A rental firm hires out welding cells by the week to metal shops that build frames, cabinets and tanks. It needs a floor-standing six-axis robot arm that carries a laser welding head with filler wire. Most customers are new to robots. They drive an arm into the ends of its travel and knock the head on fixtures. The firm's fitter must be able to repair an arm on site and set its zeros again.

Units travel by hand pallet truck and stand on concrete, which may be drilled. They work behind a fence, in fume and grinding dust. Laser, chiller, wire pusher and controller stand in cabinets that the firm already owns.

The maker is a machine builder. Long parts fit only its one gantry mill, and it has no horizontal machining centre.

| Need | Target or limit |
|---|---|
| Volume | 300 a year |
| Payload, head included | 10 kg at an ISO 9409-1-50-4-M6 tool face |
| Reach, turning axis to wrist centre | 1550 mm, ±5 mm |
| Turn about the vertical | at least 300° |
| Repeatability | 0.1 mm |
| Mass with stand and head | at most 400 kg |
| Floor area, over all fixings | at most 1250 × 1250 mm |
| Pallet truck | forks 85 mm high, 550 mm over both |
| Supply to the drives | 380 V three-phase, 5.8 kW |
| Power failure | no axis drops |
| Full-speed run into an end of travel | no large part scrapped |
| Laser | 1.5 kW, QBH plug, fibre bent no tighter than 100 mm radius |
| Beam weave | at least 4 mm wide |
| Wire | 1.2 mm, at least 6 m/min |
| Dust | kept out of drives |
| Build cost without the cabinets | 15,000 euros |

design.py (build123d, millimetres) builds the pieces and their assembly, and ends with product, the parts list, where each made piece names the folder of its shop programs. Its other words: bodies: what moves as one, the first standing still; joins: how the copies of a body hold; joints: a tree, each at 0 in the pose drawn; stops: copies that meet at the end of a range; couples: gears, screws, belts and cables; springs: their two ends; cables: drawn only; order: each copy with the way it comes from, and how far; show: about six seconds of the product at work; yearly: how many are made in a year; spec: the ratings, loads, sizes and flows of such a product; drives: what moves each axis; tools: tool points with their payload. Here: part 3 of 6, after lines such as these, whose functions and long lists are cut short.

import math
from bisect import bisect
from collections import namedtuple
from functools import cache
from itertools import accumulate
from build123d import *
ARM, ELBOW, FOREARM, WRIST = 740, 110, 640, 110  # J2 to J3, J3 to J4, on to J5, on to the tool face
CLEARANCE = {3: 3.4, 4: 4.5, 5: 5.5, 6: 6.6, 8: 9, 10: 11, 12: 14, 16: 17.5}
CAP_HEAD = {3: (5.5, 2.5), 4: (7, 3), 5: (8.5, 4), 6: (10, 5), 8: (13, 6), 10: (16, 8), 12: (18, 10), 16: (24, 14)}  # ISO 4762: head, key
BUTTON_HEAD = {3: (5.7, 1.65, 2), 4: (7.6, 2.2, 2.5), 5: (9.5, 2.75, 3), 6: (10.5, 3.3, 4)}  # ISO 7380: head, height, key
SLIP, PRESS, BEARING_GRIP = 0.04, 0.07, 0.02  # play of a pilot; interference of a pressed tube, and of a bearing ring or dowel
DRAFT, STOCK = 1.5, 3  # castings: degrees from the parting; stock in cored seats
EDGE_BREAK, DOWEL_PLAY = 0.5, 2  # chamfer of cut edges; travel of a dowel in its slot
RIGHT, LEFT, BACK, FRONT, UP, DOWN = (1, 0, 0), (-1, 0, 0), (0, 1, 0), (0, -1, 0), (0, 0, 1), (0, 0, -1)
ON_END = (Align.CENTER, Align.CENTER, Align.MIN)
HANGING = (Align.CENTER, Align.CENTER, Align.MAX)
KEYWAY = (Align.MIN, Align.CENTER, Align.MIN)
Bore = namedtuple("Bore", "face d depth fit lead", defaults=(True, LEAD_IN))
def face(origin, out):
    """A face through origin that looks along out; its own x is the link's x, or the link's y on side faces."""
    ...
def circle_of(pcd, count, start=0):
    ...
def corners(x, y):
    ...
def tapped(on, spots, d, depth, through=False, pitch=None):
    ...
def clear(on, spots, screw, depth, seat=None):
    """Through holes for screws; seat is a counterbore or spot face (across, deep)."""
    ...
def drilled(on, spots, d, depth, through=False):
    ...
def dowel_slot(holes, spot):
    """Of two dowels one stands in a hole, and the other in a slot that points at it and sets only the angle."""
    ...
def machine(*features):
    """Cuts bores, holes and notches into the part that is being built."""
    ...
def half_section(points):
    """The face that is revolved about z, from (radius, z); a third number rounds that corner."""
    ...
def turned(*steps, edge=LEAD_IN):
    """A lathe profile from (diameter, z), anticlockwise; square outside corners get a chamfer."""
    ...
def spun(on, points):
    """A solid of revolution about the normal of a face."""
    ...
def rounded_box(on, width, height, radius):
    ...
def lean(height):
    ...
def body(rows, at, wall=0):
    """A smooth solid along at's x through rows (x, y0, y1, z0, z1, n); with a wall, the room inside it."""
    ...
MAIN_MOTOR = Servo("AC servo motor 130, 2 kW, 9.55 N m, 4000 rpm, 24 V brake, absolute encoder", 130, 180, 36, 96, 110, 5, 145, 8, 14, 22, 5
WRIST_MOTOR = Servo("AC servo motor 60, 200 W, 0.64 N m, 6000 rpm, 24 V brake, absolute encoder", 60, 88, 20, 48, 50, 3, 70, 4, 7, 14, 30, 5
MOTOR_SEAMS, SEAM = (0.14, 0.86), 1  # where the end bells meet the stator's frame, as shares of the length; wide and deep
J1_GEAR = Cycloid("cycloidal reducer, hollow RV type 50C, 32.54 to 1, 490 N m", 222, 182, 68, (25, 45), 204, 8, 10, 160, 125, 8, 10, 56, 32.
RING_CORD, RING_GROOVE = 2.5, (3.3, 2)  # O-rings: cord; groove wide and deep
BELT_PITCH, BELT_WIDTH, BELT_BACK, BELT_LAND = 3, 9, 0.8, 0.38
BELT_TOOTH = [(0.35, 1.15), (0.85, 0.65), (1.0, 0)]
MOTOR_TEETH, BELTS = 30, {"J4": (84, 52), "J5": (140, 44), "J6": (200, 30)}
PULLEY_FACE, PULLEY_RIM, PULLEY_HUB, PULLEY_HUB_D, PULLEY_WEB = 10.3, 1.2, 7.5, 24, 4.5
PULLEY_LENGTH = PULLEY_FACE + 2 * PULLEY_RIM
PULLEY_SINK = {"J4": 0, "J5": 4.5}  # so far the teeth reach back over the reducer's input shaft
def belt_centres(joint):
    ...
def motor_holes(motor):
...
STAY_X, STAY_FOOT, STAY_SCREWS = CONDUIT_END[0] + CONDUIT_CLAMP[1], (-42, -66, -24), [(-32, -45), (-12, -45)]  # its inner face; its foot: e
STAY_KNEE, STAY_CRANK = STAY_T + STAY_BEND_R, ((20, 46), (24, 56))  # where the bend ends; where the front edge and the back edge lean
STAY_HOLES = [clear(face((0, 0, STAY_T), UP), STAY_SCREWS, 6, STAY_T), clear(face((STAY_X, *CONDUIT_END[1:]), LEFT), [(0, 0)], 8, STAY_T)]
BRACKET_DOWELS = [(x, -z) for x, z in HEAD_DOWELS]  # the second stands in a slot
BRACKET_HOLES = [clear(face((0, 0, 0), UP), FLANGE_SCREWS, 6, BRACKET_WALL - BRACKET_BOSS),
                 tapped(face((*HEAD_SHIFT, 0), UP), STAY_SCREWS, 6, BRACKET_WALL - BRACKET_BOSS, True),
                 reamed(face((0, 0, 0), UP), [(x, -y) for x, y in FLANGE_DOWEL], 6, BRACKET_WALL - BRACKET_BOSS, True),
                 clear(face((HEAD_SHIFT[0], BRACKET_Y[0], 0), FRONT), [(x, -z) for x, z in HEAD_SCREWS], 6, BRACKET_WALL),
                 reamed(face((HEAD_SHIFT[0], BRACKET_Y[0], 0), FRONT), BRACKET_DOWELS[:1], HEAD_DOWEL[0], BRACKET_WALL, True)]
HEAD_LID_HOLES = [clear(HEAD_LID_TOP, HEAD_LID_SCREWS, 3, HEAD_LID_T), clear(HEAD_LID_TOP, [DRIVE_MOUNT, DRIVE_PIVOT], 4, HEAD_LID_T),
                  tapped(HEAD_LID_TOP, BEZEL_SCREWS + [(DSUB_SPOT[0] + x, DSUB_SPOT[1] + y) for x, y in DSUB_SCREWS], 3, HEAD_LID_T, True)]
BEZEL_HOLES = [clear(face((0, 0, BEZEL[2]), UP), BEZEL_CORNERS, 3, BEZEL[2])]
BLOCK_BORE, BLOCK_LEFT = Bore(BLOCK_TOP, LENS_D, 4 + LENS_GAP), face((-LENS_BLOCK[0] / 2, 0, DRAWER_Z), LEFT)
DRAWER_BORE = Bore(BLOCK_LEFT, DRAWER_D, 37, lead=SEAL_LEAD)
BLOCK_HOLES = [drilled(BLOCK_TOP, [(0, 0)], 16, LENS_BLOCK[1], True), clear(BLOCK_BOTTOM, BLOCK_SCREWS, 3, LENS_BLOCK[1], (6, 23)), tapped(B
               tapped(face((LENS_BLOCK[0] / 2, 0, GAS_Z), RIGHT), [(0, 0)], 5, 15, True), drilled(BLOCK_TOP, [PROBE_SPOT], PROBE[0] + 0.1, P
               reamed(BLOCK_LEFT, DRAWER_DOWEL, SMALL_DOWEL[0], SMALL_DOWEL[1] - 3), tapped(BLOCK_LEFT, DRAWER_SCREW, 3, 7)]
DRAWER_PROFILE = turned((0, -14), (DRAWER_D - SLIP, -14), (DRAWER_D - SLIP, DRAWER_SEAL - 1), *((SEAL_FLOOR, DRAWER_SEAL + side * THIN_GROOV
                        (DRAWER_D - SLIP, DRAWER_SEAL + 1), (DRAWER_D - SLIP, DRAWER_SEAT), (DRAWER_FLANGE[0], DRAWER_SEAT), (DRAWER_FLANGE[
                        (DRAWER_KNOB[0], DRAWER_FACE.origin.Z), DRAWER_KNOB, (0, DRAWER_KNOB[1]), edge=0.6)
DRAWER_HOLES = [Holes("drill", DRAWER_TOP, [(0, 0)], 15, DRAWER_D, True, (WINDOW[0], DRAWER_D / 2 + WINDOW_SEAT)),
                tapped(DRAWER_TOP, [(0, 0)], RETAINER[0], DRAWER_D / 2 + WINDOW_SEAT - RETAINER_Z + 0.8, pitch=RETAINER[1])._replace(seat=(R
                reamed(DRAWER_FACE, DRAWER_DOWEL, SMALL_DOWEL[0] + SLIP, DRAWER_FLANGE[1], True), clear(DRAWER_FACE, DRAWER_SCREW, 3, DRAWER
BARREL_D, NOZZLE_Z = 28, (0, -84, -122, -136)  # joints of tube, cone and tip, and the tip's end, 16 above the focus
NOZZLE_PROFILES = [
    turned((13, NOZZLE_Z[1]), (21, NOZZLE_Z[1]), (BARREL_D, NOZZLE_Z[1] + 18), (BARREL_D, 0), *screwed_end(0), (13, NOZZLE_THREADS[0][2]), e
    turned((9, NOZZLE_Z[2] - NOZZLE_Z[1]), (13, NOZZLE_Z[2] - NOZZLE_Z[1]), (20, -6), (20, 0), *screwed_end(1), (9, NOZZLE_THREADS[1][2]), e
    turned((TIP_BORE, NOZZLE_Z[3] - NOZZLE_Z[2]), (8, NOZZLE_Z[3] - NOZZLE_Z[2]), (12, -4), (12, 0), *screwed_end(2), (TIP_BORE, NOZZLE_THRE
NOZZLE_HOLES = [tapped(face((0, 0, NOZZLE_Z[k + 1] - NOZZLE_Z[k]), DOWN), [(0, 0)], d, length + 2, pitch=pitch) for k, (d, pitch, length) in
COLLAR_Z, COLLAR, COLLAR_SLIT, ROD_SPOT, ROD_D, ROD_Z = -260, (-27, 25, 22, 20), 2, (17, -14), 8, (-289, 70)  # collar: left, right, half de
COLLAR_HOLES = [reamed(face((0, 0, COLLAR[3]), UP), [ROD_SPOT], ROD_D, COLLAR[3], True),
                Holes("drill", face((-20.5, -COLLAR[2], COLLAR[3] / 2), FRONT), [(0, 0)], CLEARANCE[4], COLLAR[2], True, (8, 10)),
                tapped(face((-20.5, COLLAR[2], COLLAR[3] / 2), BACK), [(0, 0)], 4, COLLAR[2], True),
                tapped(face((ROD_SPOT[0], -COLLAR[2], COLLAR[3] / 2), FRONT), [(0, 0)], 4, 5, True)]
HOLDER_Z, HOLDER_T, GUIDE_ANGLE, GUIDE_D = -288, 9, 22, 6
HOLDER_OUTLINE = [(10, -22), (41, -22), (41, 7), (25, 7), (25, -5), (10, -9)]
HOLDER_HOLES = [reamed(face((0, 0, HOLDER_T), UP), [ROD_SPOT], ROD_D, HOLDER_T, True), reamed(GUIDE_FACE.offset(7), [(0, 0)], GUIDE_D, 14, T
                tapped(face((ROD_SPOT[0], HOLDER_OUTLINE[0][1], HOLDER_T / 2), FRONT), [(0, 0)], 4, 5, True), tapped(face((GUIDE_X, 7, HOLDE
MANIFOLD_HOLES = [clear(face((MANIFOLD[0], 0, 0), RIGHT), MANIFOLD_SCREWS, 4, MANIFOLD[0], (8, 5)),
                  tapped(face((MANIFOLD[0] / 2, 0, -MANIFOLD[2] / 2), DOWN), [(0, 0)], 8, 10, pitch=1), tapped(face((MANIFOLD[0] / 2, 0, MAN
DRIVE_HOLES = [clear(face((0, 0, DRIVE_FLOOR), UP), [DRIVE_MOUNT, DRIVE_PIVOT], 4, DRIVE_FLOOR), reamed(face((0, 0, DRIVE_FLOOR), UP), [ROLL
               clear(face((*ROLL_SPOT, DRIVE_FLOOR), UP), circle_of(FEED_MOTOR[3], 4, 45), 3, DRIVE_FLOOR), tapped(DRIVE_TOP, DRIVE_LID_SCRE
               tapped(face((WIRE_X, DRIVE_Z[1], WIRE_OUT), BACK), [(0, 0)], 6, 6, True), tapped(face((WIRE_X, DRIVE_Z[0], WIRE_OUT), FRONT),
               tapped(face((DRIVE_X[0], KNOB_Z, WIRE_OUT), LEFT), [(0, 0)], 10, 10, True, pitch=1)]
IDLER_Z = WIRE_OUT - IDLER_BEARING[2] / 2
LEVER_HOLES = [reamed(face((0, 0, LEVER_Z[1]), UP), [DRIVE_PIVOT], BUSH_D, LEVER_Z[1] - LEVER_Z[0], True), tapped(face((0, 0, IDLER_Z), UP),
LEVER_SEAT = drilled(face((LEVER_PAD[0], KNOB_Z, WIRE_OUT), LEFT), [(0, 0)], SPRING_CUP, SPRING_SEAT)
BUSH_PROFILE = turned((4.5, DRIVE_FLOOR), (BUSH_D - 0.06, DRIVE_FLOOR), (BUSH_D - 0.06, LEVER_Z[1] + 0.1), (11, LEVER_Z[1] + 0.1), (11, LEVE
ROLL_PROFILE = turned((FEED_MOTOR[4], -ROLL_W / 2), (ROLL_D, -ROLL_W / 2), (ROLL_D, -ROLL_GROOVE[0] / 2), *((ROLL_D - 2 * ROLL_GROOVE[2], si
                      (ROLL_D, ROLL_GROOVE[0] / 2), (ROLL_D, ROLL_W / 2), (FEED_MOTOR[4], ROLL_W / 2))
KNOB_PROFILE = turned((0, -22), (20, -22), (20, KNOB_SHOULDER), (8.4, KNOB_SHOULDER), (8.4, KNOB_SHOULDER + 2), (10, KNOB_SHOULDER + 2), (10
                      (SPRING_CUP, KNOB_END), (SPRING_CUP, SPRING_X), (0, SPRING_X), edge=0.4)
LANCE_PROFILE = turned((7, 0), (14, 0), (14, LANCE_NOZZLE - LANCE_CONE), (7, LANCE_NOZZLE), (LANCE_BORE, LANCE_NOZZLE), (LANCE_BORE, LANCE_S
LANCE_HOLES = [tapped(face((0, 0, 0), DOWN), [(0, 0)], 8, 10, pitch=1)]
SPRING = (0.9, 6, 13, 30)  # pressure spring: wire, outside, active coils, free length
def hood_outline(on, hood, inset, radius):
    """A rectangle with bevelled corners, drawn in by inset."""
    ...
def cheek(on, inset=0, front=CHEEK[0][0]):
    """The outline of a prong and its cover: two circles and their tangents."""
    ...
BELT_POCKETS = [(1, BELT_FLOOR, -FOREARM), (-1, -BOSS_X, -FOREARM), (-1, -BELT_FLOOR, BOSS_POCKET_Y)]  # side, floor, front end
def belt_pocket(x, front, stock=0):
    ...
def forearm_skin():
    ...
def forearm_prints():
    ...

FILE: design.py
@cache
def forearm_room():
    y0, y1, half = MOTOR_WINDOW
    with BuildPart() as room:
        add(body([(146, *FOREARM_ROWS[0][1:]), *FOREARM_ROWS[1:]], ALONG_FOREARM, FORK_WALL))
        with Locations((0, -320, 0)):  # the belt floors run on to the covers' ends
            Box(200, 120, 120, mode=Mode.SUBTRACT)
        add(body([(255, -50, 50, -42, 42, 2.6), (290, -49, 49, -44, 44, 3.2), (330, -49, 49, -46, 46, 4), (370, -48, 48, -46, 46, 4)], ALONG_FOREARM))
        extrude(rounded_box(face((0, y1 - 4, 0), BACK), 2 * FORK_GAP, 2 * (CHEEK[1][1] - FORK_WALL), 4), amount=FORK_DEPTH + FORK_WALL + 2 - FOREARM - y1 + 4)
        extrude(rounded_box(face((0, (y0 + y1) / 2, 0), RIGHT), y1 - y0, 2 * half, 6), amount=BELT_FLOOR + 8, both=True)
        for end in forearm_prints():
            add(end)
    return room.part


def make_forearm():
    with BuildPart() as forearm:
        add(forearm_skin())
        add(forearm_room(), mode=Mode.SUBTRACT)
        for side, x, front in BELT_POCKETS:
            extrude(belt_pocket(x, front), amount=side * 30, mode=Mode.SUBTRACT)
        for bore in FOREARM_BORES.values():
            machine(bore)
        machine(*FOREARM_HOLES, J5_NOTCH)
    return forearm.part


@cache
def cover_room():
    with BuildPart() as room:
        loft([cheek(Plane.XY.offset(z), inset) for z, inset in ((0, BELT_RIM + 1), (9, BELT_RIM + 2), (COVER_H - COVER_WALL, 21))], ruled=True)
    return room.part


@cache
def cover_casting():
    with BuildPart() as cover:
        extrude(cheek(Plane.XY), amount=6, taper=DRAFT)
        loft([cheek(Plane.XY.offset(z), inset) for z, inset in ((6, lean(6)), (12, 3.5), (17, 10), (COVER_H, 20))])
        add(cover_room(), mode=Mode.SUBTRACT)
    return cover.part


def make_belt_cover():
    with BuildPart() as cover:
        add(cover_casting())
        with BuildSketch(Plane.XY.offset(COVER_SEAT)):
            with Locations(*[notch * Pos(BELT_RIM / 2, 0) for notch in NOTCHES]):
                SlotCenterToCenter(BELT_RIM, NOTCH_W)
        extrude(amount=COVER_H, mode=Mode.SUBTRACT)
        machine(*COVER_HOLES)
    return cover.part


@cache
def wrist_skin():
    with BuildPart() as skin:
        add(spun(face((0, 0, 0), RIGHT), [(0, -WRIST_X), (WRIST_R, -WRIST_X), (WRIST_R, WRIST_X), (0, WRIST_X)]))
        for z, deep in ((-8, WRIST_R - 1.5), (-36, NOSE_R + 5), (-60, NOSE_R + 0.8), (-NOSE_SEAT, NOSE_R + 0.1)):
            with BuildSketch(Plane.XY.offset(z)):
                Ellipse(NOSE_R, deep)
        loft()
    return skin.part


def bore_core(bore, stock, deep, long):
    """The core of a bore, round at its inner end, with a coned print that is long outside the face."""
    r = bore.d / 2 - stock
    return spun(bore.face, [(0, -deep), (r, -deep, 3), (r, 5), (r - 1, long), (0, long + 2)])


@cache
def wrist_prints():
    return [bore_core(WRIST_BORES["trunnion"], STOCK, 24, 28), bore_core(WRIST_BORES["J6 case"], 2.5, 50, 28)]


@cache
def wrist_well(play=0):
    """The core of the J5 unit's well, with its play in the print."""
    return bore_core(WRIST_BORES["well"], 2 + play, WRIST_BORES["well"].depth - STOCK, 36 - play)


@cache
def wrist_room():
    with BuildPart() as room:
        x0, x1 = WRIST_BORES["trunnion"].depth - WRIST_X, WRIST_BORES["heads"].face.origin.X
        add(spun(face((0, 0, 0), RIGHT), [(0, x0), (WRIST_R - 7, x0, 5), (WRIST_R - 7, x1, 5), (0, x1)]))
        for end in wrist_prints():
            add(end)
        add(spun(face((0, 0, 0), RIGHT), [(0, x1), (J5_WELL_R, x1, 3), (J5_WELL_R, WRIST_X), (0, WRIST_X)]), mode=Mode.SUBTRACT)
    return room.part


def make_wrist():
    with BuildPart() as wrist:
        add(wrist_skin())
        add(wrist_room(), mode=Mode.SUBTRACT)
        for bore in WRIST_BORES.values():
            machine(bore)
        machine(*WRIST_HOLES, *MITRE_GREASE, WRIST_NOTCH)
    return wrist.part


# ================================================================ plates
def make_platform():
    with BuildPart() as platform:
        with BuildSketch():
            RectangleRounded(PLATFORM, PLATFORM, PLATFORM_R)
        extrude(amount=-PLATFORM_T)
        machine(*PLATFORM_HOLES)
        bottom, *_, top = platform.faces().filter_by(Plane.XY).sort_by(Axis.Z)
        chamfer(bottom.edges() + top.edges(), EDGE_BREAK)
    return platform.part


def make_levelling_foot():
    with BuildPart() as foot:
        with BuildSketch():
            with BuildLine():
                CenterArc((0, 0), FOOT_PAD_R, 90, 360)
                for spot in ANCHOR_SPOTS:
                    CenterArc(spot, ANCHOR_PAD_R, -90, 360)
            make_hull()
        extrude(amount=FOOT_PLATE_T)
        machine(*FOOT_PLATE_HOLES)
    return foot.part


def make_connector_plate():
    with BuildPart() as plate:
        with BuildSketch():
            RectangleRounded(*PLATE_SIZE, 6)
            with Locations(POWER_SPOT):
                RectangleRounded(*POWER_CUT, CORNER_R, mode=Mode.SUBTRACT)
            with Locations(SIGNAL_SPOT):
                Circle(SOCKET_CUT / 2, mode=Mode.SUBTRACT)
            with Locations(*PLATE_SCREWS):
                Circle(CLEARANCE[5] / 2, mode=Mode.SUBTRACT)
        extrude(amount=PLATE_T)
        machine(*PLATE_HOLES)
    return plate.part


def make_arm_lid():
    with BuildPart() as lid:
        with BuildSketch():
            Circle(LID_D / 2)
            Circle(LID_HOLE / 2, mode=Mode.SUBTRACT)
            with Locations(*LID_SCREWS):
                Circle(CLEARANCE[4] / 2, mode=Mode.SUBTRACT)
        extrude(amount=LID_T)
    return lid.part


MOTOR_PLATE_HOLES = [tapped(face((0, 0, MOTOR_PLATE_T), UP), motor_holes(WRIST_MOTOR), WRIST_MOTOR.screw, MOTOR_PLATE_T, True)]


def motor_plate(outline, slots, angle):
    """A plate that slides on its slots to tighten a belt."""
    with BuildPart() as plate:
        with BuildSketch() as flat:
            Polygon(*outline, align=None)
            fillet(flat.vertices(), 3)
            Circle(WRIST_MOTOR.pilot / 2 + 0.1, mode=Mode.SUBTRACT)
            with Locations(*slots):
                SlotCenterToCenter(SLOT_PLAY, CLEARANCE[4], rotation=angle, mode=Mode.SUBTRACT)
        extrude(amount=MOTOR_PLATE_T)
        machine(*MOTOR_PLATE_HOLES)
    return plate.part


def make_roll_motor_plate():
    quarter = [(49, 18), (40, 18), (30, 31)]
    half = quarter + [(-x, y) for x, y in quarter[::-1]]
    return motor_plate(half + [(-x, -y) for x, y in half], J4_PLATE_SLOTS, 90)


def make_wrist_motor_plate():
    return motor_plate(corners(34, 45), WRIST_PLATE_SLOTS, 0)

def make_conduit_post():
    wide, narrow = POST_WIDTH
    low, high = Axis((0, -POST_FOOT / 2, POST_T + POST_BEND_R), LEFT), Axis((0, POST_TOP.origin.Y + POST_HEAD / 2, POST_TOP.origin.Z - POST_T - POST_BEND_R), RIGHT)
    web = Plane((0, low.position.Y, 0)).location * Pos(0, 0, low.position.Z) * Rot(-POST_SLOPE, 0, 0) * Pos(0, 0, -low.position.Z)
    with BuildPart() as post:
        with BuildSketch() as foot:
            Rectangle(wide, POST_FOOT)
            fillet(foot.vertices().group_by(Axis.Y)[-1], POST_CORNER)
        extrude(amount=POST_T)
        revolve(post.faces().sort_by(Axis.Y)[0], low, POST_SLOPE)
        with BuildSketch(Plane(web)):
            Polygon((wide / 2, 0), (-wide / 2, 0), (-narrow / 2, -POST_RUN), (narrow / 2, -POST_RUN), align=None)
        extrude(amount=POST_T)
        revolve(post.faces().sort_by(Axis.Y)[0], high, POST_SLOPE)
        with BuildSketch(POST_TOP) as head:
            Rectangle(narrow, POST_HEAD)
            fillet(head.vertices().group_by(Axis.Y)[0], POST_CORNER)
        extrude(amount=-POST_T)
        machine(*POST_DRILLING)
    return post.part


def d_shape(wide, long):
    """The outline of a D-sub shell, whose ends lean by 10 degrees."""
    with BuildSketch(mode=Mode.PRIVATE) as outline:
        Trapezoid(long + 2 * CORNER_R * (1 / math.tan(math.radians(40)) - 1), wide, 80, rotation=90)
        fillet(outline.vertices(), CORNER_R)
    return outline.face()


def stay_foot():
    end, front, back = STAY_FOOT
    with BuildSketch(mode=Mode.PRIVATE) as foot:
        Polygon((end, front), (STAY_X - STAY_BEND_R, front), (STAY_X - STAY_BEND_R, back), (end, back), align=None)
        fillet(foot.vertices().group_by(Axis.X)[0], STAY_CORNER)
    return foot.face()


def stay_leg():
    """Its x is the head's y, and its y the height."""
    _, y, eye = CONDUIT_END
    front, back = [[(low, STAY_KNEE), (low, z0), (y + side * STAY_WIDE / 2, z1), (y + side * STAY_WIDE / 2, eye + STAY_WIDE / 2)] for low, (z0, z1), side in zip(STAY_FOOT[1:], STAY_CRANK, (-1, 1))]
    with BuildSketch(mode=Mode.PRIVATE) as leg:
        Polygon(*back, *front[::-1], align=None)
        fillet(leg.vertices().sort_by(Axis.Y)[2:], STAY_CORNER)
    return leg.face()


def make_conduit_stay():
    with BuildPart() as stay:
        extrude(stay_foot(), amount=STAY_T, dir=UP)
        revolve(stay.faces().sort_by(Axis.X)[-1], Axis((STAY_X - STAY_BEND_R, 0, STAY_KNEE), FRONT), 90)
        extrude(face((STAY_X, 0, 0), RIGHT) * stay_leg(), amount=STAY_T, dir=RIGHT)
        machine(*STAY_HOLES)
    return stay.part


def make_head_lid():
    with BuildPart() as lid:
        with BuildSketch():
            add(head_outline(Plane.XY))
            with Locations(DSUB_SPOT):
                add(d_shape(*DSUB_CUT), mode=Mode.SUBTRACT)
            with Locations(DISPLAY_SPOT):  # for the display's lead
                RectangleRounded(22, 8, 2, mode=Mode.SUBTRACT)
        extrude(amount=HEAD_LID_T)
        machine(*HEAD_LID_HOLES)
    return lid.part


def make_cover_gasket():
    with BuildPart() as gasket:
        with BuildSketch():
            add(cheek(Plane.XY))
            add(cheek(Plane.XY, BELT_RIM), mode=Mode.SUBTRACT)
            with Locations(*COVER_SCREWS):
                Circle(CLEARANCE[4] / 2, mode=Mode.SUBTRACT)
        extrude(amount=GASKET_T)
    return gasket.part


def hood_gasket(hood):
    with BuildPart() as gasket:
        with BuildSketch():
            RectangleRounded(hood.width, hood.height, 12)
            add(hood_outline(Plane.XY, hood, 0.5 + HOOD_WALL, 10 - HOOD_WALL), mode=Mode.SUBTRACT)
            with Locations(*hood_screws(hood)):
                Circle(CLEARANCE[5] / 2, mode=Mode.SUBTRACT)
        extrude(amount=GASKET_T)
    return gasket.part


def make_motor_cover_gasket():
    return hood_gasket(J3_HOOD)


def make_elbow_cover_gasket():
    return hood_gasket(J4_HOOD)


def make_drive_lid():
    with BuildPart() as lid:
        with BuildSketch():
            add(drive_outline())
            with Locations(*DRIVE_LID_SCREWS):
                Circle(CLEARANCE[3] / 2, mode=Mode.SUBTRACT)
        extrude(amount=DRIVE_LID_T)
    return lid.part


def circuit_board(size, holes, pegs=()):
    with BuildPart() as board:
        with BuildSketch():
            RectangleRounded(*size, 3)
            with Locations(*holes):
                Circle(1.6, mode=Mode.SUBTRACT)
            for x, y in pegs:
                with Locations((CELL_SPOT[0] + x, CELL_SPOT[1] + y)):
                    Circle(PEG_D / 2, mode=Mode.SUBTRACT)
        extrude(amount=BOARD_T)
    return board.part


def make_battery_board():
    return circuit_board(BATTERY_BOARD, BATTERY_HOLES, HOLDER_PEGS)


def make_head_board():
    return circuit_board(HEAD_BOARD, HEAD_BOARD_HOLES)


# ================================================================ turned pieces
@cache
def tooth_form(teeth, module, backlash):
    """Radii of a 20 degree involute tooth from root to tip, each with half the tooth's thickness there as an angle."""
    pitch = module * teeth / 2
    base, root, tip = pitch * math.cos(math.radians(20)), pitch - 1.25 * module, pitch + module

    def involute(r):
        a = math.acos(min(base / r, 1))
        return math.tan(a) - a

    start = max(base, root)
    return [(r, (math.pi * module / 2 - backlash) / (2 * pitch) + involute(pitch) - involute(r)) for r in sorted({root, start, (start + tip) / 2, tip})]


def polar(r, angle, z=0):
    return Vector(r * math.cos(angle), r * math.sin(angle), z)


def tooth_gaps(teeth):
    """What the hob takes from a blank; one tooth stays on +x."""
    form, edges = tooth_form(teeth, MODULE, BACKLASH), []
    (root, foot), (tip, _) = form[0], form[-1]
    for middle in (math.tau * k / teeth for k in range(teeth)):
        flanks = [[polar(r, middle + side * half) for r, half in form] for side in (-1, 1)]
        for flank in flanks:
            edges += [Edge.make_three_point_arc(*flank[-3:])] + [Edge.make_line(*flank[:2])] * (len(flank) - 3)
        edges += [Edge.make_three_point_arc(flanks[0][-1], polar(tip + 0.1, middle), flanks[1][-1]),
                  Edge.make_three_point_arc(flanks[1][0], polar(root, middle + math.pi / teeth), polar(root, middle + math.tau / teeth - foot))]
    return Face(Wire.make_circle(tip + 2), [Wire(edges)])


def lathe_piece(profile, *holes):
    with BuildPart() as piece:
        revolve(half_section(profile))
        if holes:
            machine(*holes)
    return piece.part


def make_centre_gear():
    with BuildPart() as gear:
        revolve(half_section(WHEEL_PROFILE))
        extrude(tooth_gaps(WHEEL_TEETH), amount=WHEEL_WIDTH, dir=UP, mode=Mode.SUBTRACT)
        machine(*WHEEL_HOLES)
    return gear.part


def make_pinion():
    with BuildPart() as pinion:
        revolve(half_section(PINION_PROFILE))
        extrude(tooth_gaps(PINION_TEETH), amount=PINION_WIDTH, dir=UP, mode=Mode.SUBTRACT)
        Box(MAIN_MOTOR.shaft / 2 + KEY_RISE, MAIN_MOTOR.key, PINION_LENGTH, align=KEYWAY, mode=Mode.SUBTRACT)
    return pinion.part


WASHER_PROFILE = turned((CLEARANCE[6], 0), (WASHER_D, 0), (WASHER_D, WASHER_T), (CLEARANCE[6], WASHER_T), edge=0.3)


def make_end_washer():
    return lathe_piece(WASHER_PROFILE)


def pin_profile(horn, grip):
    """A stop pin; its collar bears on z = 0."""
    r, shank, (collar, top), tip = horn / 2, (PIN_SHANK[0] + grip) / 2, PIN_COLLAR, PIN_PULLER.face.origin.Z
    return [(0, -PIN_SHANK[1]), (shank - 1, -PIN_SHANK[1]), (shank, 1 - PIN_SHANK[1]), (shank, 0), (collar / 2, 0), (collar / 2, top), (r, top, PIN_ROOT), (r, tip - 1), (r - 1, tip), (0, tip)]


def make_stop_pin():
    return lathe_piece(pin_profile(J2_HORN, J2_PIN_GRIP), PIN_PULLER)


def make_elbow_stop_pin():
    return lathe_piece(pin_profile(J3_HORN, J3_PIN_GRIP), PIN_PULLER)


def make_bearing_spacer():
    return lathe_piece(SPACER_PROFILE)


def make_cable_tube():
    return lathe_piece(TUBE_PROFILE)


def make_roll_flange():
    return lathe_piece(ADAPTER_PROFILE, *ADAPTER_HOLES, ADAPTER_NOTCH)


def make_cable_liner():
    return lathe_piece(LINER_PROFILE)


def make_trunnion():
    return lathe_piece(TRUNNION_PROFILE, *TRUNNION_HOLES)


SHAFT_FLAT, SHAFT_KEY = (25.5, 6), (PULLEY_X + 10, 16, 3)  # middle and width of the set screw's flat; middle, length and depth of the keyseat


def mitre_flat():
    return Solid.make_box(2, MITRE_BORE, SHAFT_FLAT[1], Plane((MITRE_BORE / 2 - FLAT_DEPTH, -MITRE_BORE / 2, SHAFT_FLAT[0] - SHAFT_FLAT[1] / 2)))


def make_cross_shaft():
    middle, length, depth = SHAFT_KEY
    with BuildPart() as shaft:
        revolve(half_section(CROSS_PROFILE))
        add(mitre_flat(), mode=Mode.SUBTRACT)
        with BuildSketch(face((WRIST_MOTOR.shaft / 2 - depth, 0, middle), RIGHT)):
            SlotOverall(length, WRIST_MOTOR.key, rotation=90)
        extrude(amount=depth, mode=Mode.SUBTRACT)
    return shaft.part


def make_stub_shaft():
    with BuildPart() as shaft:
        revolve(half_section(STUB_PROFILE))
        add(mitre_flat(), mode=Mode.SUBTRACT)
        machine(*STUB_HOLES)
    return shaft.part


def make_nose_ring():
    return lathe_piece(NOSE_PROFILE, *NOSE_HOLES, NOSE_NOTCH)


def make_tool_flange():
    return lathe_piece(FLANGE_PROFILE, *FLANGE_HOLES, FLANGE_NOTCH)


def make_window_drawer():
    with BuildPart() as drawer:
        revolve(half_section(DRAWER_PROFILE))
        for holes in DRAWER_HOLES:
            machine(holes)
    return drawer.part


def make_nozzle_tube():
    return lathe_piece(NOZZLE_PROFILES[0], NOZZLE_HOLES[0])


def make_nozzle_cone():
    return lathe_piece(NOZZLE_PROFILES[1], NOZZLE_HOLES[1])


def make_nozzle_tip():
    return lathe_piece(NOZZLE_PROFILES[2])


def make_gas_nozzle():
    return lathe_piece(LANCE_PROFILE, *LANCE_HOLES)


def make_pivot_bush():
    return lathe_piece(BUSH_PROFILE)


def make_pressure_knob():
    return lathe_piece(KNOB_PROFILE)


ROLL_KEY = (2, 1)  # keyway: wide, deep


def make_feed_roll():
    with BuildPart() as roll:
        revolve(half_section(ROLL_PROFILE))
        with Locations((0, 0, -ROLL_W / 2)):
            Box(FEED_MOTOR[4] / 2 + ROLL_KEY[1], ROLL_KEY[0], ROLL_W, align=KEYWAY, mode=Mode.SUBTRACT)
    return roll.part


def make_guide_rod():
    with BuildPart() as rod:
        Cylinder(ROD_D / 2, ROD_Z[1], align=ON_END)
    return rod.part


def coil(wire, outside, length):
    with BuildPart() as spring:
        with BuildSketch():
            Circle(outside / 2)
            Circle(outside / 2 - wire, mode=Mode.SUBTRACT)
        extrude(amount=length)
    return spring.part


def make_pressure_spring():
    return coil(*SPRING[:2], SPRING_END - SPRING_X)


def make_conduit_spring():
    return coil(*CONDUIT_SPRING[:2], CONDUIT_SPRING_FITTED)


# ================================================================ milled pieces
HORN_FACE = face((0, 0, HORN_OUT), BACK)


def make_stop_block():
    wide, high, thick = STOP_BLOCK
    with BuildPart() as block:
        with BuildSketch() as outline:
            Rectangle(wide - SLIP, high, align=(Align.CENTER, Align.MAX))
            fillet(outline.vertices().group_by(Axis.Y)[0], STOP_CORNER)
        extrude(amount=thick)
        add(spun(HORN_FACE, [(0, -1), (HORN[0] / 2 + HORN_ROOT + 0.5, -1), (HORN[0] / 2 + HORN_ROOT + 0.5, 0), (HORN[0] / 2, 0, HORN_ROOT), (HORN[0] / 2, HORN[1]), (0, HORN[1])]))
        machine(*STOP_HOLES)
    return block.part


def make_tool_bracket():
    with BuildPart() as bracket:
        (front, back), under = BRACKET_Y, BRACKET_BOSS - BRACKET_WALL
        with BuildSketch(Plane.YZ.offset(BRACKET_X[0])):
            Polygon((front, 0), (front, BRACKET_Z), (front + BRACKET_WALL, BRACKET_Z), (front + BRACKET_WALL, under), (back, under), (back, 0), align=None)
        extrude(amount=BRACKET_X[1] - BRACKET_X[0], dir=RIGHT)
        Cylinder((FLANGE_RECESS - SLIP) / 2, BRACKET_BOSS, align=ON_END)
        machine(*BRACKET_HOLES)
        extrude(dowel_slot(BRACKET_HOLES[-1], BRACKET_DOWELS[1]), amount=-BRACKET_WALL, mode=Mode.SUBTRACT)
    return bracket.part


def head_outline(on):
    return rounded_box(on.shift_origin(on.from_local_coords((0, sum(HEAD_Z) / 2))), 2 * HEAD_X, HEAD_Z[1] - HEAD_Z[0], HEAD_R)


def make_head_body():
    with BuildPart() as head:
        extrude(head_outline(HEAD_FRONT), amount=HEAD_Y[1] - HEAD_Y[0], dir=BACK)
        for size, middle, floor in HEAD_POCKETS:
            extrude(rounded_box(face((0, floor, middle), FRONT), *size, HEAD_R), amount=floor - HEAD_Y[0], dir=FRONT, mode=Mode.SUBTRACT)
        for feature in (*KEY_GROOVES, *HEAD_SEATS, *HEAD_HOLES):
            machine(feature)
    return head.part


def make_bezel():
    with BuildPart() as bezel:
        with BuildSketch():
            RectangleRounded(*BEZEL[:2], BEZEL_R)
            RectangleRounded(*DISPLAY_WINDOW, CORNER_R, mode=Mode.SUBTRACT)
        extrude(amount=BEZEL[2])
        with BuildSketch():
            RectangleRounded(*DISPLAY_MODULE[:2], CORNER_R)
        extrude(amount=DISPLAY_MODULE[2], mode=Mode.SUBTRACT)
        machine(*BEZEL_HOLES)
    return bezel.part


def make_lens_block():
    with BuildPart() as block:
        with BuildSketch():
            RectangleRounded(LENS_BLOCK[0], LENS_BLOCK[0], CORNER_R)
        extrude(amount=-LENS_BLOCK[1])
        for feature in (BLOCK_BORE, DRAWER_BORE, *BLOCK_HOLES):
            machine(feature)
    return block.part


def make_guide_collar():
    left, right, half, high = COLLAR
    with BuildPart() as collar:
        with BuildSketch() as outline:
            with Locations(((left + right) / 2, 0)):
                RectangleRounded(right - left, 2 * half, CORNER_R)
            Circle(BARREL_D / 2, mode=Mode.SUBTRACT)
            Rectangle(-left, COLLAR_SLIT, align=(Align.MAX, Align.CENTER), mode=Mode.SUBTRACT)
        extrude(amount=high)
        machine(*COLLAR_HOLES)
    return collar.part


def make_guide_holder():
    with BuildPart() as holder:
        with BuildSketch() as outline:
            Polygon(*HOLDER_OUTLINE, align=None)
            fillet(outline.vertices(), 3)
        extrude(amount=HOLDER_T)
        for holes in HOLDER_HOLES:
            machine(holes)
    return holder.part


def make_gas_manifold():
    with BuildPart() as manifold:
        Box(*MANIFOLD, align=(Align.MIN, Align.CENTER, Align.CENTER))
        for holes in MANIFOLD_HOLES:
            machine(holes)
    return manifold.part


def drive_outline(left=0, right=0, ends=0, radius=4):
    """The pull drive's outline, drawn in by its walls; the corner at the roll is rounded off."""
    x0, x1, y0, y1 = DRIVE_X[0] + left, DRIVE_X[1] - right, DRIVE_Z[0] + ends, DRIVE_Z[1] - ends
    shape = Face(Wire.make_polygon([(x0, y0), (x1, y0), (x1, y1), (x0, y1)]))
    for corner, r in (((x1, y1), 18 - right), ((x0, y0), radius), ((x1, y0), radius), ((x0, y1), radius)):
        shape = shape.fillet_2d(r, [shape.vertices().sort_by_distance(corner)[0]])
    return shape


def drive_floor():
    return drive_outline(9, 3, 6, 4).moved(Pos(0, 0, DRIVE_FLOOR))


def tab_notch():
    return rounded_box(face((sum(TAB_NOTCH) / 2, DRIVE_Z[1] - 4, DRIVE_FLOOR), UP), TAB_NOTCH[1] - TAB_NOTCH[0], 22, 5)


def make_drive_housing():
    with BuildPart() as housing:
        extrude(drive_outline(), amount=DRIVE_DEPTH)
        for floor in (drive_floor(), tab_notch()):
            extrude(floor, amount=DRIVE_DEPTH - DRIVE_FLOOR, dir=UP, mode=Mode.SUBTRACT)
        machine(*DRIVE_HOLES)
    return housing.part


def make_pressure_lever():
    low, top, pad = LEVER_Z
    with BuildPart() as lever:
        with BuildSketch(Plane.XY.offset(low)):
            with BuildLine():
                for spot, r in ((DRIVE_PIVOT, 6), (IDLER_SPOT, 6), ((LEVER_PAD[0] + 4, KNOB_Z + 1), 4)):
                    CenterArc(spot, r, 0, 360)
            make_hull()
            knee = (DRIVE_PIVOT[0] + TAB_W / 2, TAB_KNEE)
            for start, end in (((knee[0], IDLER_SPOT[1]), knee), (knee, TAB_END)):
                SlotCenterPoint(((start[0] + end[0]) / 2, (start[1] + end[1]) / 2), end, TAB_W)
        extrude(amount=top - low)
        with Locations((*IDLER_SPOT, top)):
            Cylinder(4.75, IDLER_Z - top, align=ON_END)
        with Locations((sum(LEVER_PAD) / 2, KNOB_Z, low)):
            Box(LEVER_PAD[1] - LEVER_PAD[0], 9, pad - low, align=ON_END)
        machine(*LEVER_HOLES, LEVER_SEAT)
    return lever.part


# ================================================================ bought drives
def ring(inside, outside, start, end):
    return lathe_piece(turned((inside, start), (outside, start), (outside, end), (inside, end), edge=0.3))


def motor_plugs(motor):
    """Where the power lead and the encoder lead leave a motor."""
    return [(0, -motor.side / 2 - motor.plug[1], z) for z in (0.72 * motor.length, motor.length + motor.cap / 2)]


def motor_bore(motor):
    return round(0.84 * motor.side)

@cache
def motor_frame(motor):
    """The motor's face lies on z = 0 and its shaft points down."""
    side, length, head = motor.side, motor.length, CAP_HEAD[motor.screw][0]
    with BuildPart() as frame:
        with BuildSketch():
            RectangleRounded(side, side, 0.06 * side)
        extrude(amount=motor.flange)
        with BuildSketch(Plane.XY.offset(motor.flange)):
            Rectangle(side, side)
            with PolarLocations(motor.pcd / 2 - head / 2 - 0.8, 4, 45):  # corners cut back for the screws
                RectangleRounded(side, 2.4 * head, 0.5 * head, align=(Align.MIN, Align.CENTER), mode=Mode.SUBTRACT)
            with PolarLocations(side / 2, 4), Locations((0, 0.17 * side), (0, -0.17 * side)):
                Circle(0.02 * side, mode=Mode.SUBTRACT)
        extrude(amount=length - motor.flange)
        with BuildSketch(*[Plane.XY.offset(round(share * length)) for share in MOTOR_SEAMS]):
            Rectangle(side + 2, side + 2)
            Rectangle(side - 2 * SEAM, side - 2 * SEAM, mode=Mode.SUBTRACT)
        extrude(amount=SEAM, mode=Mode.SUBTRACT)
        Cylinder((motor.pilot - SLIP) / 2, motor.spigot, align=HANGING)
        with Locations(face(motor_plugs(motor)[0], FRONT)):
            Cylinder(motor.plug[0] / 2, motor.plug[1] + 2, align=HANGING)
        add(spun(Plane.XY, [(0, -motor.spigot), *((d / 2, z) for d, z in ((motor.shaft + 8.1, -motor.spigot), (motor.shaft + 8.1, motor.flange), (motor_bore(motor), motor.flange),
                                                                       (motor_bore(motor), length - 5), (motor.shaft + 0.1, length - 5), (motor.shaft + 0.1, length))), (0, length)]), mode=Mode.SUBTRACT)
        if motor.ring:
            add(ring(motor.ring - 0.8, motor.ring - 0.8 + 2 * RING_GROOVE[0], -1, RING_GROOVE[1]), mode=Mode.SUBTRACT)
        machine(clear(Plane.XY.offset(motor.flange), motor_holes(motor), motor.screw, motor.flange))
    return frame.part


@cache
def motor_stator(motor):
    return ring(motor.side / 2, motor_bore(motor), motor.flange + 2, 0.66 * motor.length)


def shaft_tap(motor):
    return [tapped(face((0, 0, -motor.reach), DOWN), [(0, 0)], 6, 18)] if motor.ring else []


@cache
def motor_rotor(motor):
    d, collar, drum, end = motor.shaft - 0.02, motor.shaft + 8, motor.side / 2 - 1.5, motor.length + motor.cap / 2
    with BuildPart() as rotor:
        revolve(half_section(turned((0, -motor.reach), (d, -motor.reach), (d, -motor.spigot - 1), (collar, -motor.spigot - 1), (collar, motor.flange + 0.1), (drum, motor.flange + 0.1),
                                    (drum, 0.66 * motor.length), (motor.shaft, 0.66 * motor.length), (motor.shaft, end), (0, end))))
        with BuildSketch(face((0, 0, 3 - motor.reach + 0.3 * motor.reach), RIGHT)):  # the key
            SlotOverall(0.6 * motor.reach, motor.key, rotation=90)
        extrude(amount=motor.shaft / 2 + 0.4 * motor.key)
        if motor.ring:
            machine(*shaft_tap(motor))
    return rotor.part


@cache
def motor_brake(motor):
    return ring(motor.shaft + 0.4, motor_bore(motor), 0.66 * motor.length + 0.1, motor.length - 5)


@cache
def motor_encoder(motor):
    return ring(motor.shaft + 0.4, 0.7 * motor.cap_d, motor.length, motor.length + 0.6 * motor.cap)


@cache
def motor_cap(motor):
    r, low, top = motor.cap_d / 2, motor.length, motor.length + motor.cap
    with BuildPart() as cap:
        revolve(half_section([(r - 3, low), (r + 2, low), (r + 2, low + 3), (r, low + 3), (r - 1, top, 0.12 * motor.cap), (0, top), (0, top - 3), (r - 4, top - 3)]))
        with Locations(face(motor_plugs(motor)[1], FRONT)):
            Cylinder(0.33 * motor.plug[0], motor.side / 2 + motor.plug[1] - r + 2.5, align=HANGING)
    return cap.part


def groove_z(gear):
    return gear.flange[1] + 10


def cycloid_room(gear):
    """Discs, pins and main bearings, as one collar on the carrier: across, from, to."""
    return gear.spigot - 12, gear.flange[0] - 4, gear.flange[1] + 14


@cache
def cycloid_case(gear):
    """The carrier's face lies on z = 0."""
    (low, high), spigot, (room, z0, z1) = gear.flange, gear.spigot - SLIP, cycloid_room(gear)
    floor, g0, g1 = gear.spigot - 2 * RING_GROOVE[1], groove_z(gear) - RING_GROOVE[0] / 2, groove_z(gear) + RING_GROOVE[0] / 2
    return lathe_piece(turned((gear.carrier + 0.06, 6), (spigot, 6), (spigot, low), (gear.od, low), (gear.od, high), (spigot, high), (spigot, g0), (floor, g0), (floor, g1), (spigot, g1), (spigot, high + 20),
                              (gear.carrier + 0.06, high + 20), (gear.carrier + 0.06, z1 + 0.05), (room + 0.1, z1 + 0.05), (room + 0.1, z0 - 0.05), (gear.carrier + 0.06, z0 - 0.05)),
                       clear(Plane.XY.offset(high), case_holes(gear), gear.screw, high - low))


def carrier_taps(gear):
    return tapped(face((0, 0, 0), DOWN), output_holes(gear), gear.out_screw, 20)


def carrier_ring(gear):
    return DRAIN_WELL.d + 8 if gear is J1_GEAR else gear.hole + 12


@cache
def cycloid_carrier(gear):
    d, (room, z0, z1), groove = gear.carrier - SLIP, cycloid_room(gear), carrier_ring(gear) - 0.8
    inside = [(WHEEL_PILOT + 0.1, gear.length), (WHEEL_PILOT + 0.1, 38.1), (WHEEL_PILOT + 8.1, 38.1), (WHEEL_PILOT + 8.1, 30), (gear.hole, 30)] if gear is J1_GEAR else [(gear.hole, gear.length)]
    return lathe_piece(turned((gear.hole, 0), (groove, 0), (groove, RING_GROOVE[1]), (groove + 2 * RING_GROOVE[0], RING_GROOVE[1]), (groove + 2 * RING_GROOVE[0], 0), (d, 0), (d, z0), (room, z0), (room, z1),
                              (d, z1), (d, gear.length), *inside), carrier_taps(gear))


SLEEVE_TAPS = tapped(Plane.XY.offset(WHEEL_Z - J1_SEAT), circle_of(WHEEL_PCD, 6), 6, 12, True)


def centre_sleeve():
    seat = WHEEL_Z - J1_SEAT
    return lathe_piece(turned((J1_GEAR.hole, 30.1), (WHEEL_PILOT + 8, 30.1), (WHEEL_PILOT + 8, 38), (WHEEL_PILOT, 38), (WHEEL_PILOT, seat - 12), (96, seat - 12), (96, seat), (WHEEL_PILOT - SLIP, seat), (WHEEL_PILOT - SLIP, seat + 7),
                              (J1_GEAR.hole, seat + 7)), SLEEVE_TAPS)


def input_seat(motor):
    """Where the screw that holds an input gear bears, below the motor's face."""
    return -motor.reach - 17


def input_gear(motor, sleeve, reach):
    """On the motor's shaft, in the motor's frame; it reaches into the reducer."""
    top, floor, seat = -motor.spigot - 1, -motor.reach - 2, input_seat(motor)
    with BuildPart() as gear:
        revolve(half_section(turned((11, -reach), (26, -reach), (26, 40 - reach), (sleeve, 40 - reach), (sleeve, top - 4), (sleeve - 3, top), (motor.shaft, top), (motor.shaft, floor),
                                    (CLEARANCE[6], floor), (CLEARANCE[6], seat), (11, seat))))
        with Locations((0, 0, floor)):
            Box(motor.shaft / 2 + KEY_RISE, motor.key, top - floor, align=KEYWAY, mode=Mode.SUBTRACT)
    return gear.part


@cache
def wave_housing(gear):
    """The seat of the flange lies on z = 0 and the output looks up."""
    body_d, low, top = gear.body - SLIP, -gear.depth, gear.top
    return lathe_piece(turned((gear.in_d + 0.1, low), (body_d, low), (body_d, 0), (gear.od, 0), (gear.od, gear.flange), (body_d, gear.flange), (body_d, top), (gear.out_d + 0.1, top),
                              (gear.out_d + 0.1, top - 3.95), (gear.body - 5.9, top - 3.95), (gear.body - 5.9, top - 10.05), (gear.out_d - 5.8, top - 10.05), (gear.out_d - 5.8, low + 3.9),
                              (gear.in_d + 0.1, low + 3.9)), clear(Plane.XY.offset(gear.flange), wave_holes(gear), gear.screw, gear.flange))


def output_taps(gear):
    return tapped(Plane.XY.offset(gear.out_z), output_holes(gear), gear.out_screw, 8)


@cache
def wave_output(gear):
    cup, rim, floor, d = gear.out_d - 8, 4 - gear.depth, gear.top - 10, gear.out_d - SLIP
    return lathe_piece(turned((gear.shaft + 0.1, floor), (cup, floor), (cup, rim), (cup + 2, rim), (cup + 2, floor), (gear.body - 6, floor), (gear.body - 6, gear.top - 4), (d, gear.top - 4), (d, gear.out_z),
                              (gear.shaft + 5, gear.out_z), (gear.shaft + 5, gear.out_z - 2), (gear.shaft + 0.1, gear.out_z - 2)), output_taps(gear))


def input_taps(gear):
    return tapped(face((0, 0, gear.in_z), DOWN), input_holes(gear), 3, 7)


@cache
def wave_input(gear):
    cam, low, top = gear.out_d - 8.2, 4 - gear.depth, gear.out_z - 2.5
    return lathe_piece(turned((gear.bore, gear.in_z), (gear.in_d, gear.in_z), (gear.in_d, low), (cam, low), (cam, low + 5), (gear.shaft, low + 5), (gear.shaft, top), (gear.bore, top), edge=0.3), input_taps(gear))


def pitch_radius(teeth):
    return teeth * BELT_PITCH / math.tau


def pulley_rim(teeth):
    """Flanges and teeth from z = 0; a groove lies on +x."""
    r = pitch_radius(teeth)
    groove = [(-u - 0.1, depth and depth + 0.12) for u, depth in BELT_TOOTH[::-1]] + [(u + 0.1, depth and depth + 0.12) for u, depth in BELT_TOOTH]
    with BuildPart() as rim:
        extrude(Face(Wire.make_polygon([polar(r - BELT_LAND - depth, (k * BELT_PITCH + u) / r) for k in range(teeth) for u, depth in groove])), amount=PULLEY_LENGTH)
        with Locations((0, 0, 0), (0, 0, PULLEY_RIM + PULLEY_FACE)):
            Cylinder(r + 1.7, PULLEY_RIM, align=ON_END)
    return rim.part


PULLEY_TAP = tapped(face((0, PULLEY_HUB_D / 2, -PULLEY_HUB / 2), BACK), [(0, 0)], 4, 5.5, True)


@cache
def keyed_pulley():
    with BuildPart() as pulley:
        add(pulley_rim(MOTOR_TEETH))
        Cylinder(PULLEY_HUB_D / 2, PULLEY_HUB, align=HANGING)
        Hole(WRIST_MOTOR.shaft / 2)
        with Locations((0, 0, -PULLEY_HUB)):
            Box(WRIST_MOTOR.shaft / 2 + 2.3, WRIST_MOTOR.key, PULLEY_HUB + PULLEY_LENGTH, align=KEYWAY, mode=Mode.SUBTRACT)
        machine(PULLEY_TAP)
    return pulley.part


def ring_pulley(joint):
    """Its web lies on the input shaft's end, z = 0."""
    gear = GEARS[joint]
    with BuildPart() as pulley:
        with Locations((0, 0, -PULLEY_SINK[joint])):
            add(pulley_rim(BELTS[joint][1]))
        if not PULLEY_SINK[joint]:
            add(ring(gear.in_d - 2, gear.in_d + 6, -2, 0.5))
        Cylinder((gear.in_d + SLIP) / 2, PULLEY_LENGTH, align=HANGING, mode=Mode.SUBTRACT)
        Hole(gear.bore / 2)
        with Locations((0, 0, PULLEY_WEB)):
            Cylinder(gear.in_d / 2, PULLEY_LENGTH, align=ON_END, mode=Mode.SUBTRACT)
        machine(clear(Plane.XY.offset(PULLEY_WEB), input_holes(gear), 3, PULLEY_WEB))
    return pulley.part


def belt(joint):
    """Round the driven pulley at the origin and the motor's pulley on +x."""
    (teeth, driven), c = BELTS[joint], belt_centres(joint)
    r1, r2 = pitch_radius(driven), pitch_radius(MOTOR_TEETH)
    a = math.asin((r1 - r2) / c)
    wrap, run = r1 * (math.pi / 2 + a), c * math.cos(a)

    def along(s, h):
        """The point s along the upper half from the driven pulley's far side, h outside the pitch line."""
        if s < wrap:
            return polar(r1 + h, math.pi - s / r1)
        if s < wrap + run:
            return polar(r1 + h, math.pi / 2 - a) + polar(s - wrap, -a)
        return Vector(c, 0) + polar(r2 + h, math.pi / 2 - a - (s - wrap - run) / r2)

    tooth = [(-u, depth) for u, depth in BELT_TOOTH[::-1]] + BELT_TOOTH
    upper = [along(k * BELT_PITCH + u, -BELT_LAND - depth) for k in range(teeth // 2 + 1) for u, depth in tooth][3:-3]
    p, q = along(wrap, BELT_BACK), along(wrap + run, BELT_BACK)
    with BuildPart() as band:
        with BuildLine() as back:
            Line(p, q)
            ThreePointArc(q, (c + r2 + BELT_BACK, 0), (q.X, -q.Y))
            Line((q.X, -q.Y), (p.X, -p.Y))
            ThreePointArc((p.X, -p.Y), (-r1 - BELT_BACK, 0), p)
        extrude(Face(back.wire(), [Wire.make_polygon(upper + [Vector(v.X, -v.Y) for v in upper[::-1]])]), amount=BELT_WIDTH / 2, both=True)
    return band.part


MITRE_TAP = tapped(face((MITRE_HUB / 2, 0, SHAFT_FLAT[0]), RIGHT), [(0, 0)], 4, 7.5, True)


@cache
def mitre_gear():
    """The pitch cone's tip lies at the origin; one tooth stands on +x."""
    r, slant = MITRE_MODULE * MITRE_TEETH / 2, math.sqrt(0.5)
    form, toe = tooth_form(MITRE_TEETH / slant, MITRE_MODULE, 0.12), 0.72

    def on_cone(rho, half, k):
        """From the back cone, where the tooth is that of a spur gear."""
        return polar(k * rho * slant, half / slant, k * (2 * r - rho * slant))

    flank = [(form[0][0] - 0.5, form[0][1]), *form]
    back = Plane((r, 0, r), z_dir=(1, 0, 1))
    points = [on_cone(rho, side * half, 1) for side, run in ((-1, flank), (1, flank[::-1])) for rho, half in run]
    points = [p * (back.origin.length / p.dot(back.z_dir)) for p in points]
    tooth = Solid.make_loft([Wire.make_polygon([p * k for p in points]) for k in (toe, 1)], ruled=True)
    root = on_cone(form[0][0], 0, 1)
    with BuildPart() as gear:
        revolve(half_section([(MITRE_BORE / 2, SHAFT_ENDS[0]), (toe * root.X - 1.8, SHAFT_ENDS[0]), (toe * root.X - 0.1, toe * root.Z - 0.1), (root.X + 0.1, root.Z + 0.1), (MITRE_HUB / 2, root.Z + 2),
                              (MITRE_HUB / 2, MITRE_BACK), (MITRE_BORE / 2, MITRE_BACK)]))
        with PolarLocations(0, MITRE_TEETH):
            add(tooth)
        machine(MITRE_TAP)
    return gear.part


def feed_motor_taps():
    return tapped(Plane.XY, circle_of(FEED_MOTOR[3], 4, 45), 3, 5)


def feed_motor():
    across, length, pilot = FEED_MOTOR[:3]
    return lathe_piece(turned((0, -length), (across - 1, -length), (across - 1, -33), (across, -33), (across, 0), (pilot - SLIP, 0), (pilot - SLIP, 2), (10.1, 2), (10.1, -20), (0, -20)), feed_motor_taps())


FEED_SHAFT_TAP = tapped(Plane.XY.offset(WIRE_OUT + ROLL_W / 2 - 0.2), [(0, 0)], 5, 10)


def feed_shaft():
    seat, end, d = WIRE_OUT - ROLL_W / 2, FEED_SHAFT_TAP.face.origin.Z, FEED_MOTOR[4] - 0.02
    with BuildPart() as shaft:
        revolve(half_section(turned((0, -19.9), (10, -19.9), (10, seat), (d, seat), (d, end), (0, end), edge=0.3)))
        with Locations((0, 0, seat)):
            Box(d / 2 + 0.8, ROLL_KEY[0], 7, align=KEYWAY)
        machine(FEED_SHAFT_TAP)
    return shaft.part


# ================================================================ standard parts
def hexagon(across, start, end):
    return Solid.extrude(Face(Wire.make_polygon([polar(across / math.sqrt(3), k * math.pi / 3, start) for k in range(6)])), (0, 0, end - start))


@cache
def screw(standard, d, length):
    """The head bears on z = 0; a set screw's top lies there."""
    shank = [(0, -length), (d / 2 - 0.12 * min(d, 5), -length), (d / 2, 0.12 * min(d, 5) - length), (d / 2, 0)]
    if standard == "ISO4762":
        (across, key), top = CAP_HEAD[d], d
        head = [(across / 2, 0), (across / 2, 0.9 * d), (across / 2 - 0.1 * d, d)]
    elif standard == "ISO7380":
        across, top, key = BUTTON_HEAD[d]
        head = [(across / 2, 0), (across / 2, 0.15 * top), (0.45 * across, 0.4 * top), (0.35 * across, 0.75 * top), (0.62 * key, top)]
    else:
        head, top, key = [], 0, d / 2
    with BuildPart() as bolt:
        revolve(half_section([*shank, *head, (0, top)]))
        add(hexagon(key, top - 0.5 * max(top, key), top), mode=Mode.SUBTRACT)
    return bolt.part


@cache
def hexagon_piece(across, high, profile=None, bore=0):
    """A hexagon that stands on z = 0, with a turned body and a bore."""
    with BuildPart() as piece:
        add(hexagon(across, 0, high))
        if profile:
            revolve(half_section([(0, profile[0][1]), *((d / 2, z) for d, z in profile), (0, profile[-1][1])]))
        if bore:
            Hole(bore / 2)
    return piece.part


def foot_stud():
    """It hangs from z = 0."""
    return lathe_piece(turned((0, -STUD_LENGTH), (STUD_D, -STUD_LENGTH), (STUD_D, 0), (0, 0), edge=1))


def grease_nipple():
    return hexagon_piece(7, 3, ((6, -5.5), (6, 1), (4, 1), (4, 6), (6.5, 8), (4.5, 10.5)), 2)


def head_socket():
    with BuildPart() as socket:
        add(hexagon_piece(19, 4, ((16, -12), (16, 1), (14, 1), (14, 8))))
        machine(Bore(face((0, 0, 8), UP), 12, 10, lead=0))
    return socket.part


def head_plug():
    return lathe_piece(turned((0, -2), (12, -2), (12, 8), (15, 8), (15, 20), (13, 20), (13, HEAD_PLUG_TOP - 10), (8, HEAD_PLUG_TOP), (0, HEAD_PLUG_TOP)))


def straight_fitting():
    return hexagon_piece(12, 4, ((6, -5), (6, 1), (11.8, 1), (11.8, 16.5), (9, 16.5), (9, 19)), 3)


def liner_coupling():
    return hexagon_piece(19, 7, ((6, -5), (6, 1), (17, 1), (17, 10), (21, 10), (21, 24), (14, 27), (14, 32)), 3)


def harness_gland():
    return hexagon_piece(36, 6, ((GLAND_D, -10), (GLAND_D, 1), (33, 1), (33, 10), (39, 10), (39, GLAND_TOP - 6), (31, GLAND_TOP)), GLAND_BORE)


def wire_tube():
    """Its funnel lies on z = 0 and it hangs down."""
    outside, bore, length = WIRE_TUBE
    return lathe_piece([(bore / 2, -length), (outside / 2, -length), (outside / 2, 0), (outside / 2 - 0.2, 0), (bore / 2, -2)])


def access_plug():
    return lathe_piece(turned((0, 0), (0, -3), (ACCESS_D - 8, -3), (ACCESS_D - 8, -ACCESS_WALL), (ACCESS_D + 0.4, -ACCESS_WALL), (ACCESS_D + 0.4, 0)))


def board_post():
    with BuildPart() as post:
        add(hexagon_piece(5.5, BOARD_POST, ((3, -6), (3, 1))))
        with Locations((0, 0, BOARD_POST)):
            Hole(1.5, 6)
    return post.part


def screw_plug(d, collar, key):
    with BuildPart() as plug:
        revolve(half_section(turned((0, -12), (d, -12), (d, 0), (collar, 0), (collar, 3), (0, 3))))
        add(hexagon(key, -4.5, 3), mode=Mode.SUBTRACT)
    return plug.part


ELBOW_MOUTH, ELBOW_BORE = (21, 0, 13), 2.5


@cache
def elbow_fitting():
    with BuildPart() as fitting:
        add(hexagon_piece(8, 4, ((5, -4), (5, 1), (7.5, 1), (7.5, ELBOW_MOUTH[2]))))
        add(spun(face(ELBOW_MOUTH, RIGHT), [(0, -27.4), (6.4, -27.4, 4), (6.4, -2.5), (4.8, -2.5), (4.8, 0), (0, 0)]))
        machine(drilled(face(ELBOW_MOUTH, RIGHT), [(0, 0)], 6, 22), drilled(face((0, 0, -4), DOWN), [(0, 0)], ELBOW_BORE, 17))
    return fitting.part


@cache
def lip_seal(size):
    """The air side lies on z = 0."""
    r, h, w = size[0] / 2, (size[1] - size[0]) / 2, size[2]
    case = [(0.93, 0), (1, 0.1), (1, 0.9), (0.93, 1), (0.76, 1), (0.72, 0.28)]
    lip = [(0.3, 0.28), (0.36, 0.88), (0.23, 0.95), (0, 0.72), (0.205, 0.28), (0.22, 0)]
    return lathe_piece([(r + a * h, b * w) for a, b in case] + [(r + a * w, b * w) for a, b in lip])


@cache
def o_ring(bore, cord=RING_CORD):
    with BuildPart() as seal:
        Torus((bore + cord) / 2, cord / 2)
    return seal.part


@cache
def bearing_rings(size):
    """Inner and outer ring; the balls go with the outer one, as a band in the inner one's race."""
    bore, outside, width = size
    between = round(bore + 0.325 * (outside - bore), 1)
    race, land, (a, b) = between - 0.1 * (outside - bore), outside - 0.3 * (outside - bore), (0.3 * width, 0.7 * width)
    inner = turned((bore, 0), (between, 0), (between, a), (race, a), (race, b), (between, b), (between, width), (bore, width), edge=0.3)
    outer = turned((between + 0.1, 0.3), (land, 0.3), (land, 0), (outside, 0), (outside, width), (land, width), (land, width - 0.3), (between + 0.1, width - 0.3),
                   (between + 0.1, b - 0.03), (race + 0.1, b - 0.03), (race + 0.1, a + 0.03), (between + 0.1, a + 0.03), edge=0.3)
    return lathe_piece(inner), lathe_piece(outer)


def circlip():
    with BuildPart() as clip:
        with BuildSketch():
            Circle(9.3)
            Circle(CLIP[0] / 2, mode=Mode.SUBTRACT)
            Rectangle(3.3, 12, align=(Align.CENTER, Align.MAX), mode=Mode.SUBTRACT)
        extrude(amount=1)
    return clip.part


def parallel_key():
    with BuildPart() as key:
        with BuildSketch():
            SlotOverall(SHAFT_KEY[1], WRIST_MOTOR.key, rotation=90)
        extrude(amount=WRIST_MOTOR.key)
    return key.part


def ring_terminal():
    """Its barrel is bent up."""
    x, _, top = TERMINAL_END
    with BuildPart() as terminal:
        with BuildSketch():
            Circle(5)
            Rectangle(x, 4, align=(Align.MIN, Align.CENTER))
            Circle(2.65, mode=Mode.SUBTRACT)
        extrude(amount=TERMINAL_T)
        with Locations((x, 0, 0)):
            Cylinder(2.25, top, align=ON_END)
    return terminal.part


def flat_ring(inside, outside, thick):
    return lathe_piece([(inside / 2, 0), (outside / 2, 0), (outside / 2, thick), (inside / 2, thick)])


def tube_bush():
    bore = TUBE_D - 2 * TUBE_WALL
    return lathe_piece(turned((bore - 3, -10), (bore + 0.4, -10), (bore + 0.4, 0), (TUBE_D + 2, 0), (TUBE_D + 2, 3), (bore - 3, 3)))


def grommet():
    return lathe_piece(turned((24, -LID_T - 2.2), (37, -LID_T - 2.2), (37, -LID_T), (LID_HOLE, -LID_T), (LID_HOLE, 0), (37, 0), (37, 2.2), (24, 2.2)))


def dowel(d, length):
    return lathe_piece(turned((0, 0), (d, 0), (d, length), (0, length)))


def buffer(horn):
    return ring(horn - 0.4, BUFFER[0], 0, BUFFER[1])


def harness_clamp(bore, rise):
    """A lined ring about x, on a boss that stands on z = 0."""
    with BuildPart() as clamp:
        add(hexagon_piece(13, rise - bore / 2 - 1, ((8, -CLAMP_STUD), (8, 1))))
        with BuildSketch(face((0, 0, rise), RIGHT)):
            Circle(bore / 2 + CLAMP_WALL)
            Circle(bore / 2, mode=Mode.SUBTRACT)
        extrude(amount=10, both=True)
    return clamp.part


def power_socket():
    (wide, long, thick), (across, along) = POWER_FLANGE, POWER_CUT
    with BuildPart() as socket:
        with BuildSketch():
            RectangleRounded(wide, long, 5)
            with Locations(*POWER_SCREWS):
                Circle(CLEARANCE[4] / 2, mode=Mode.SUBTRACT)
        extrude(amount=thick)
        with BuildSketch():
            RectangleRounded(wide, along + 7, 5)
        extrude(amount=29)
        with BuildSketch(Plane.XY.offset(22)):
            RectangleRounded(across, along, 3)
        extrude(amount=7, mode=Mode.SUBTRACT)
        with BuildSketch():
            RectangleRounded(across - 1, along - 2, 3)
        extrude(amount=-20)
        with Locations((0, along / 2 - 6, 22)):  # the key that clocks the plug
            Box(8, 4, 6, align=ON_END)
    return socket.part


def encoder_socket():
    with BuildPart() as socket:
        with BuildSketch():
            RectangleRounded(SOCKET_FLANGE, SOCKET_FLANGE, 4)
            with Locations(*SOCKET_SCREWS):
                Circle(CLEARANCE[3] / 2, mode=Mode.SUBTRACT)
        extrude(amount=SOCKET_FLANGE_T)
        revolve(half_section(turned((0, -20), (SOCKET_D, -20), (SOCKET_D, 20), (SOCKET_D - 4, 20), (SOCKET_D - 4, 6), (0, 6))))
        with Locations((0, SOCKET_D / 2 - 2.5, 6)):  # the key that clocks the plug
            Box(3, 3, 12, align=ON_END)
    return socket.part


def conduit_holder():
    with BuildPart() as holder:
        with BuildSketch():
            RectangleRounded(30, 48, 5)
            with Locations(*CLAMP_SCREWS):
                Circle(CLEARANCE[5] / 2, mode=Mode.SUBTRACT)
        extrude(amount=4)
        with BuildSketch(Plane.XZ):
            Rectangle(26, HOLDER_RISE, align=(Align.CENTER, Align.MIN))
            with Locations((0, HOLDER_RISE)):
                Circle(HOLDER_RING[0] / 2)
                Circle(CONDUIT_D / 2 + 0.25, mode=Mode.SUBTRACT)
        extrude(amount=HOLDER_RING[1] / 2, both=True)
    return holder.part


def spring_collar():
    """Its two halves close on the conduit's ribs, and the spring stands in its cup."""
    (across, long, cup), seat = SPRING_COLLAR, CONDUIT_SPRING[1] + 1
    return lathe_piece(turned((CONDUIT_D, 0), (seat, 0), (seat, -cup), (across, -cup), (across, long), (CONDUIT_D, long), edge=0.3))


# ================================================================ bought parts of the head
SOCKET_TOP, PLUG_TOP = 48, 104  # above the head
PLUG_D, PLUG_JACKET, PLUG_PORT_Z, PLUG_PORT_ANGLE = 26, (8, 15), (78, 57), 25  # its water jacket: inside, outside; inlet and outlet, turned from the front
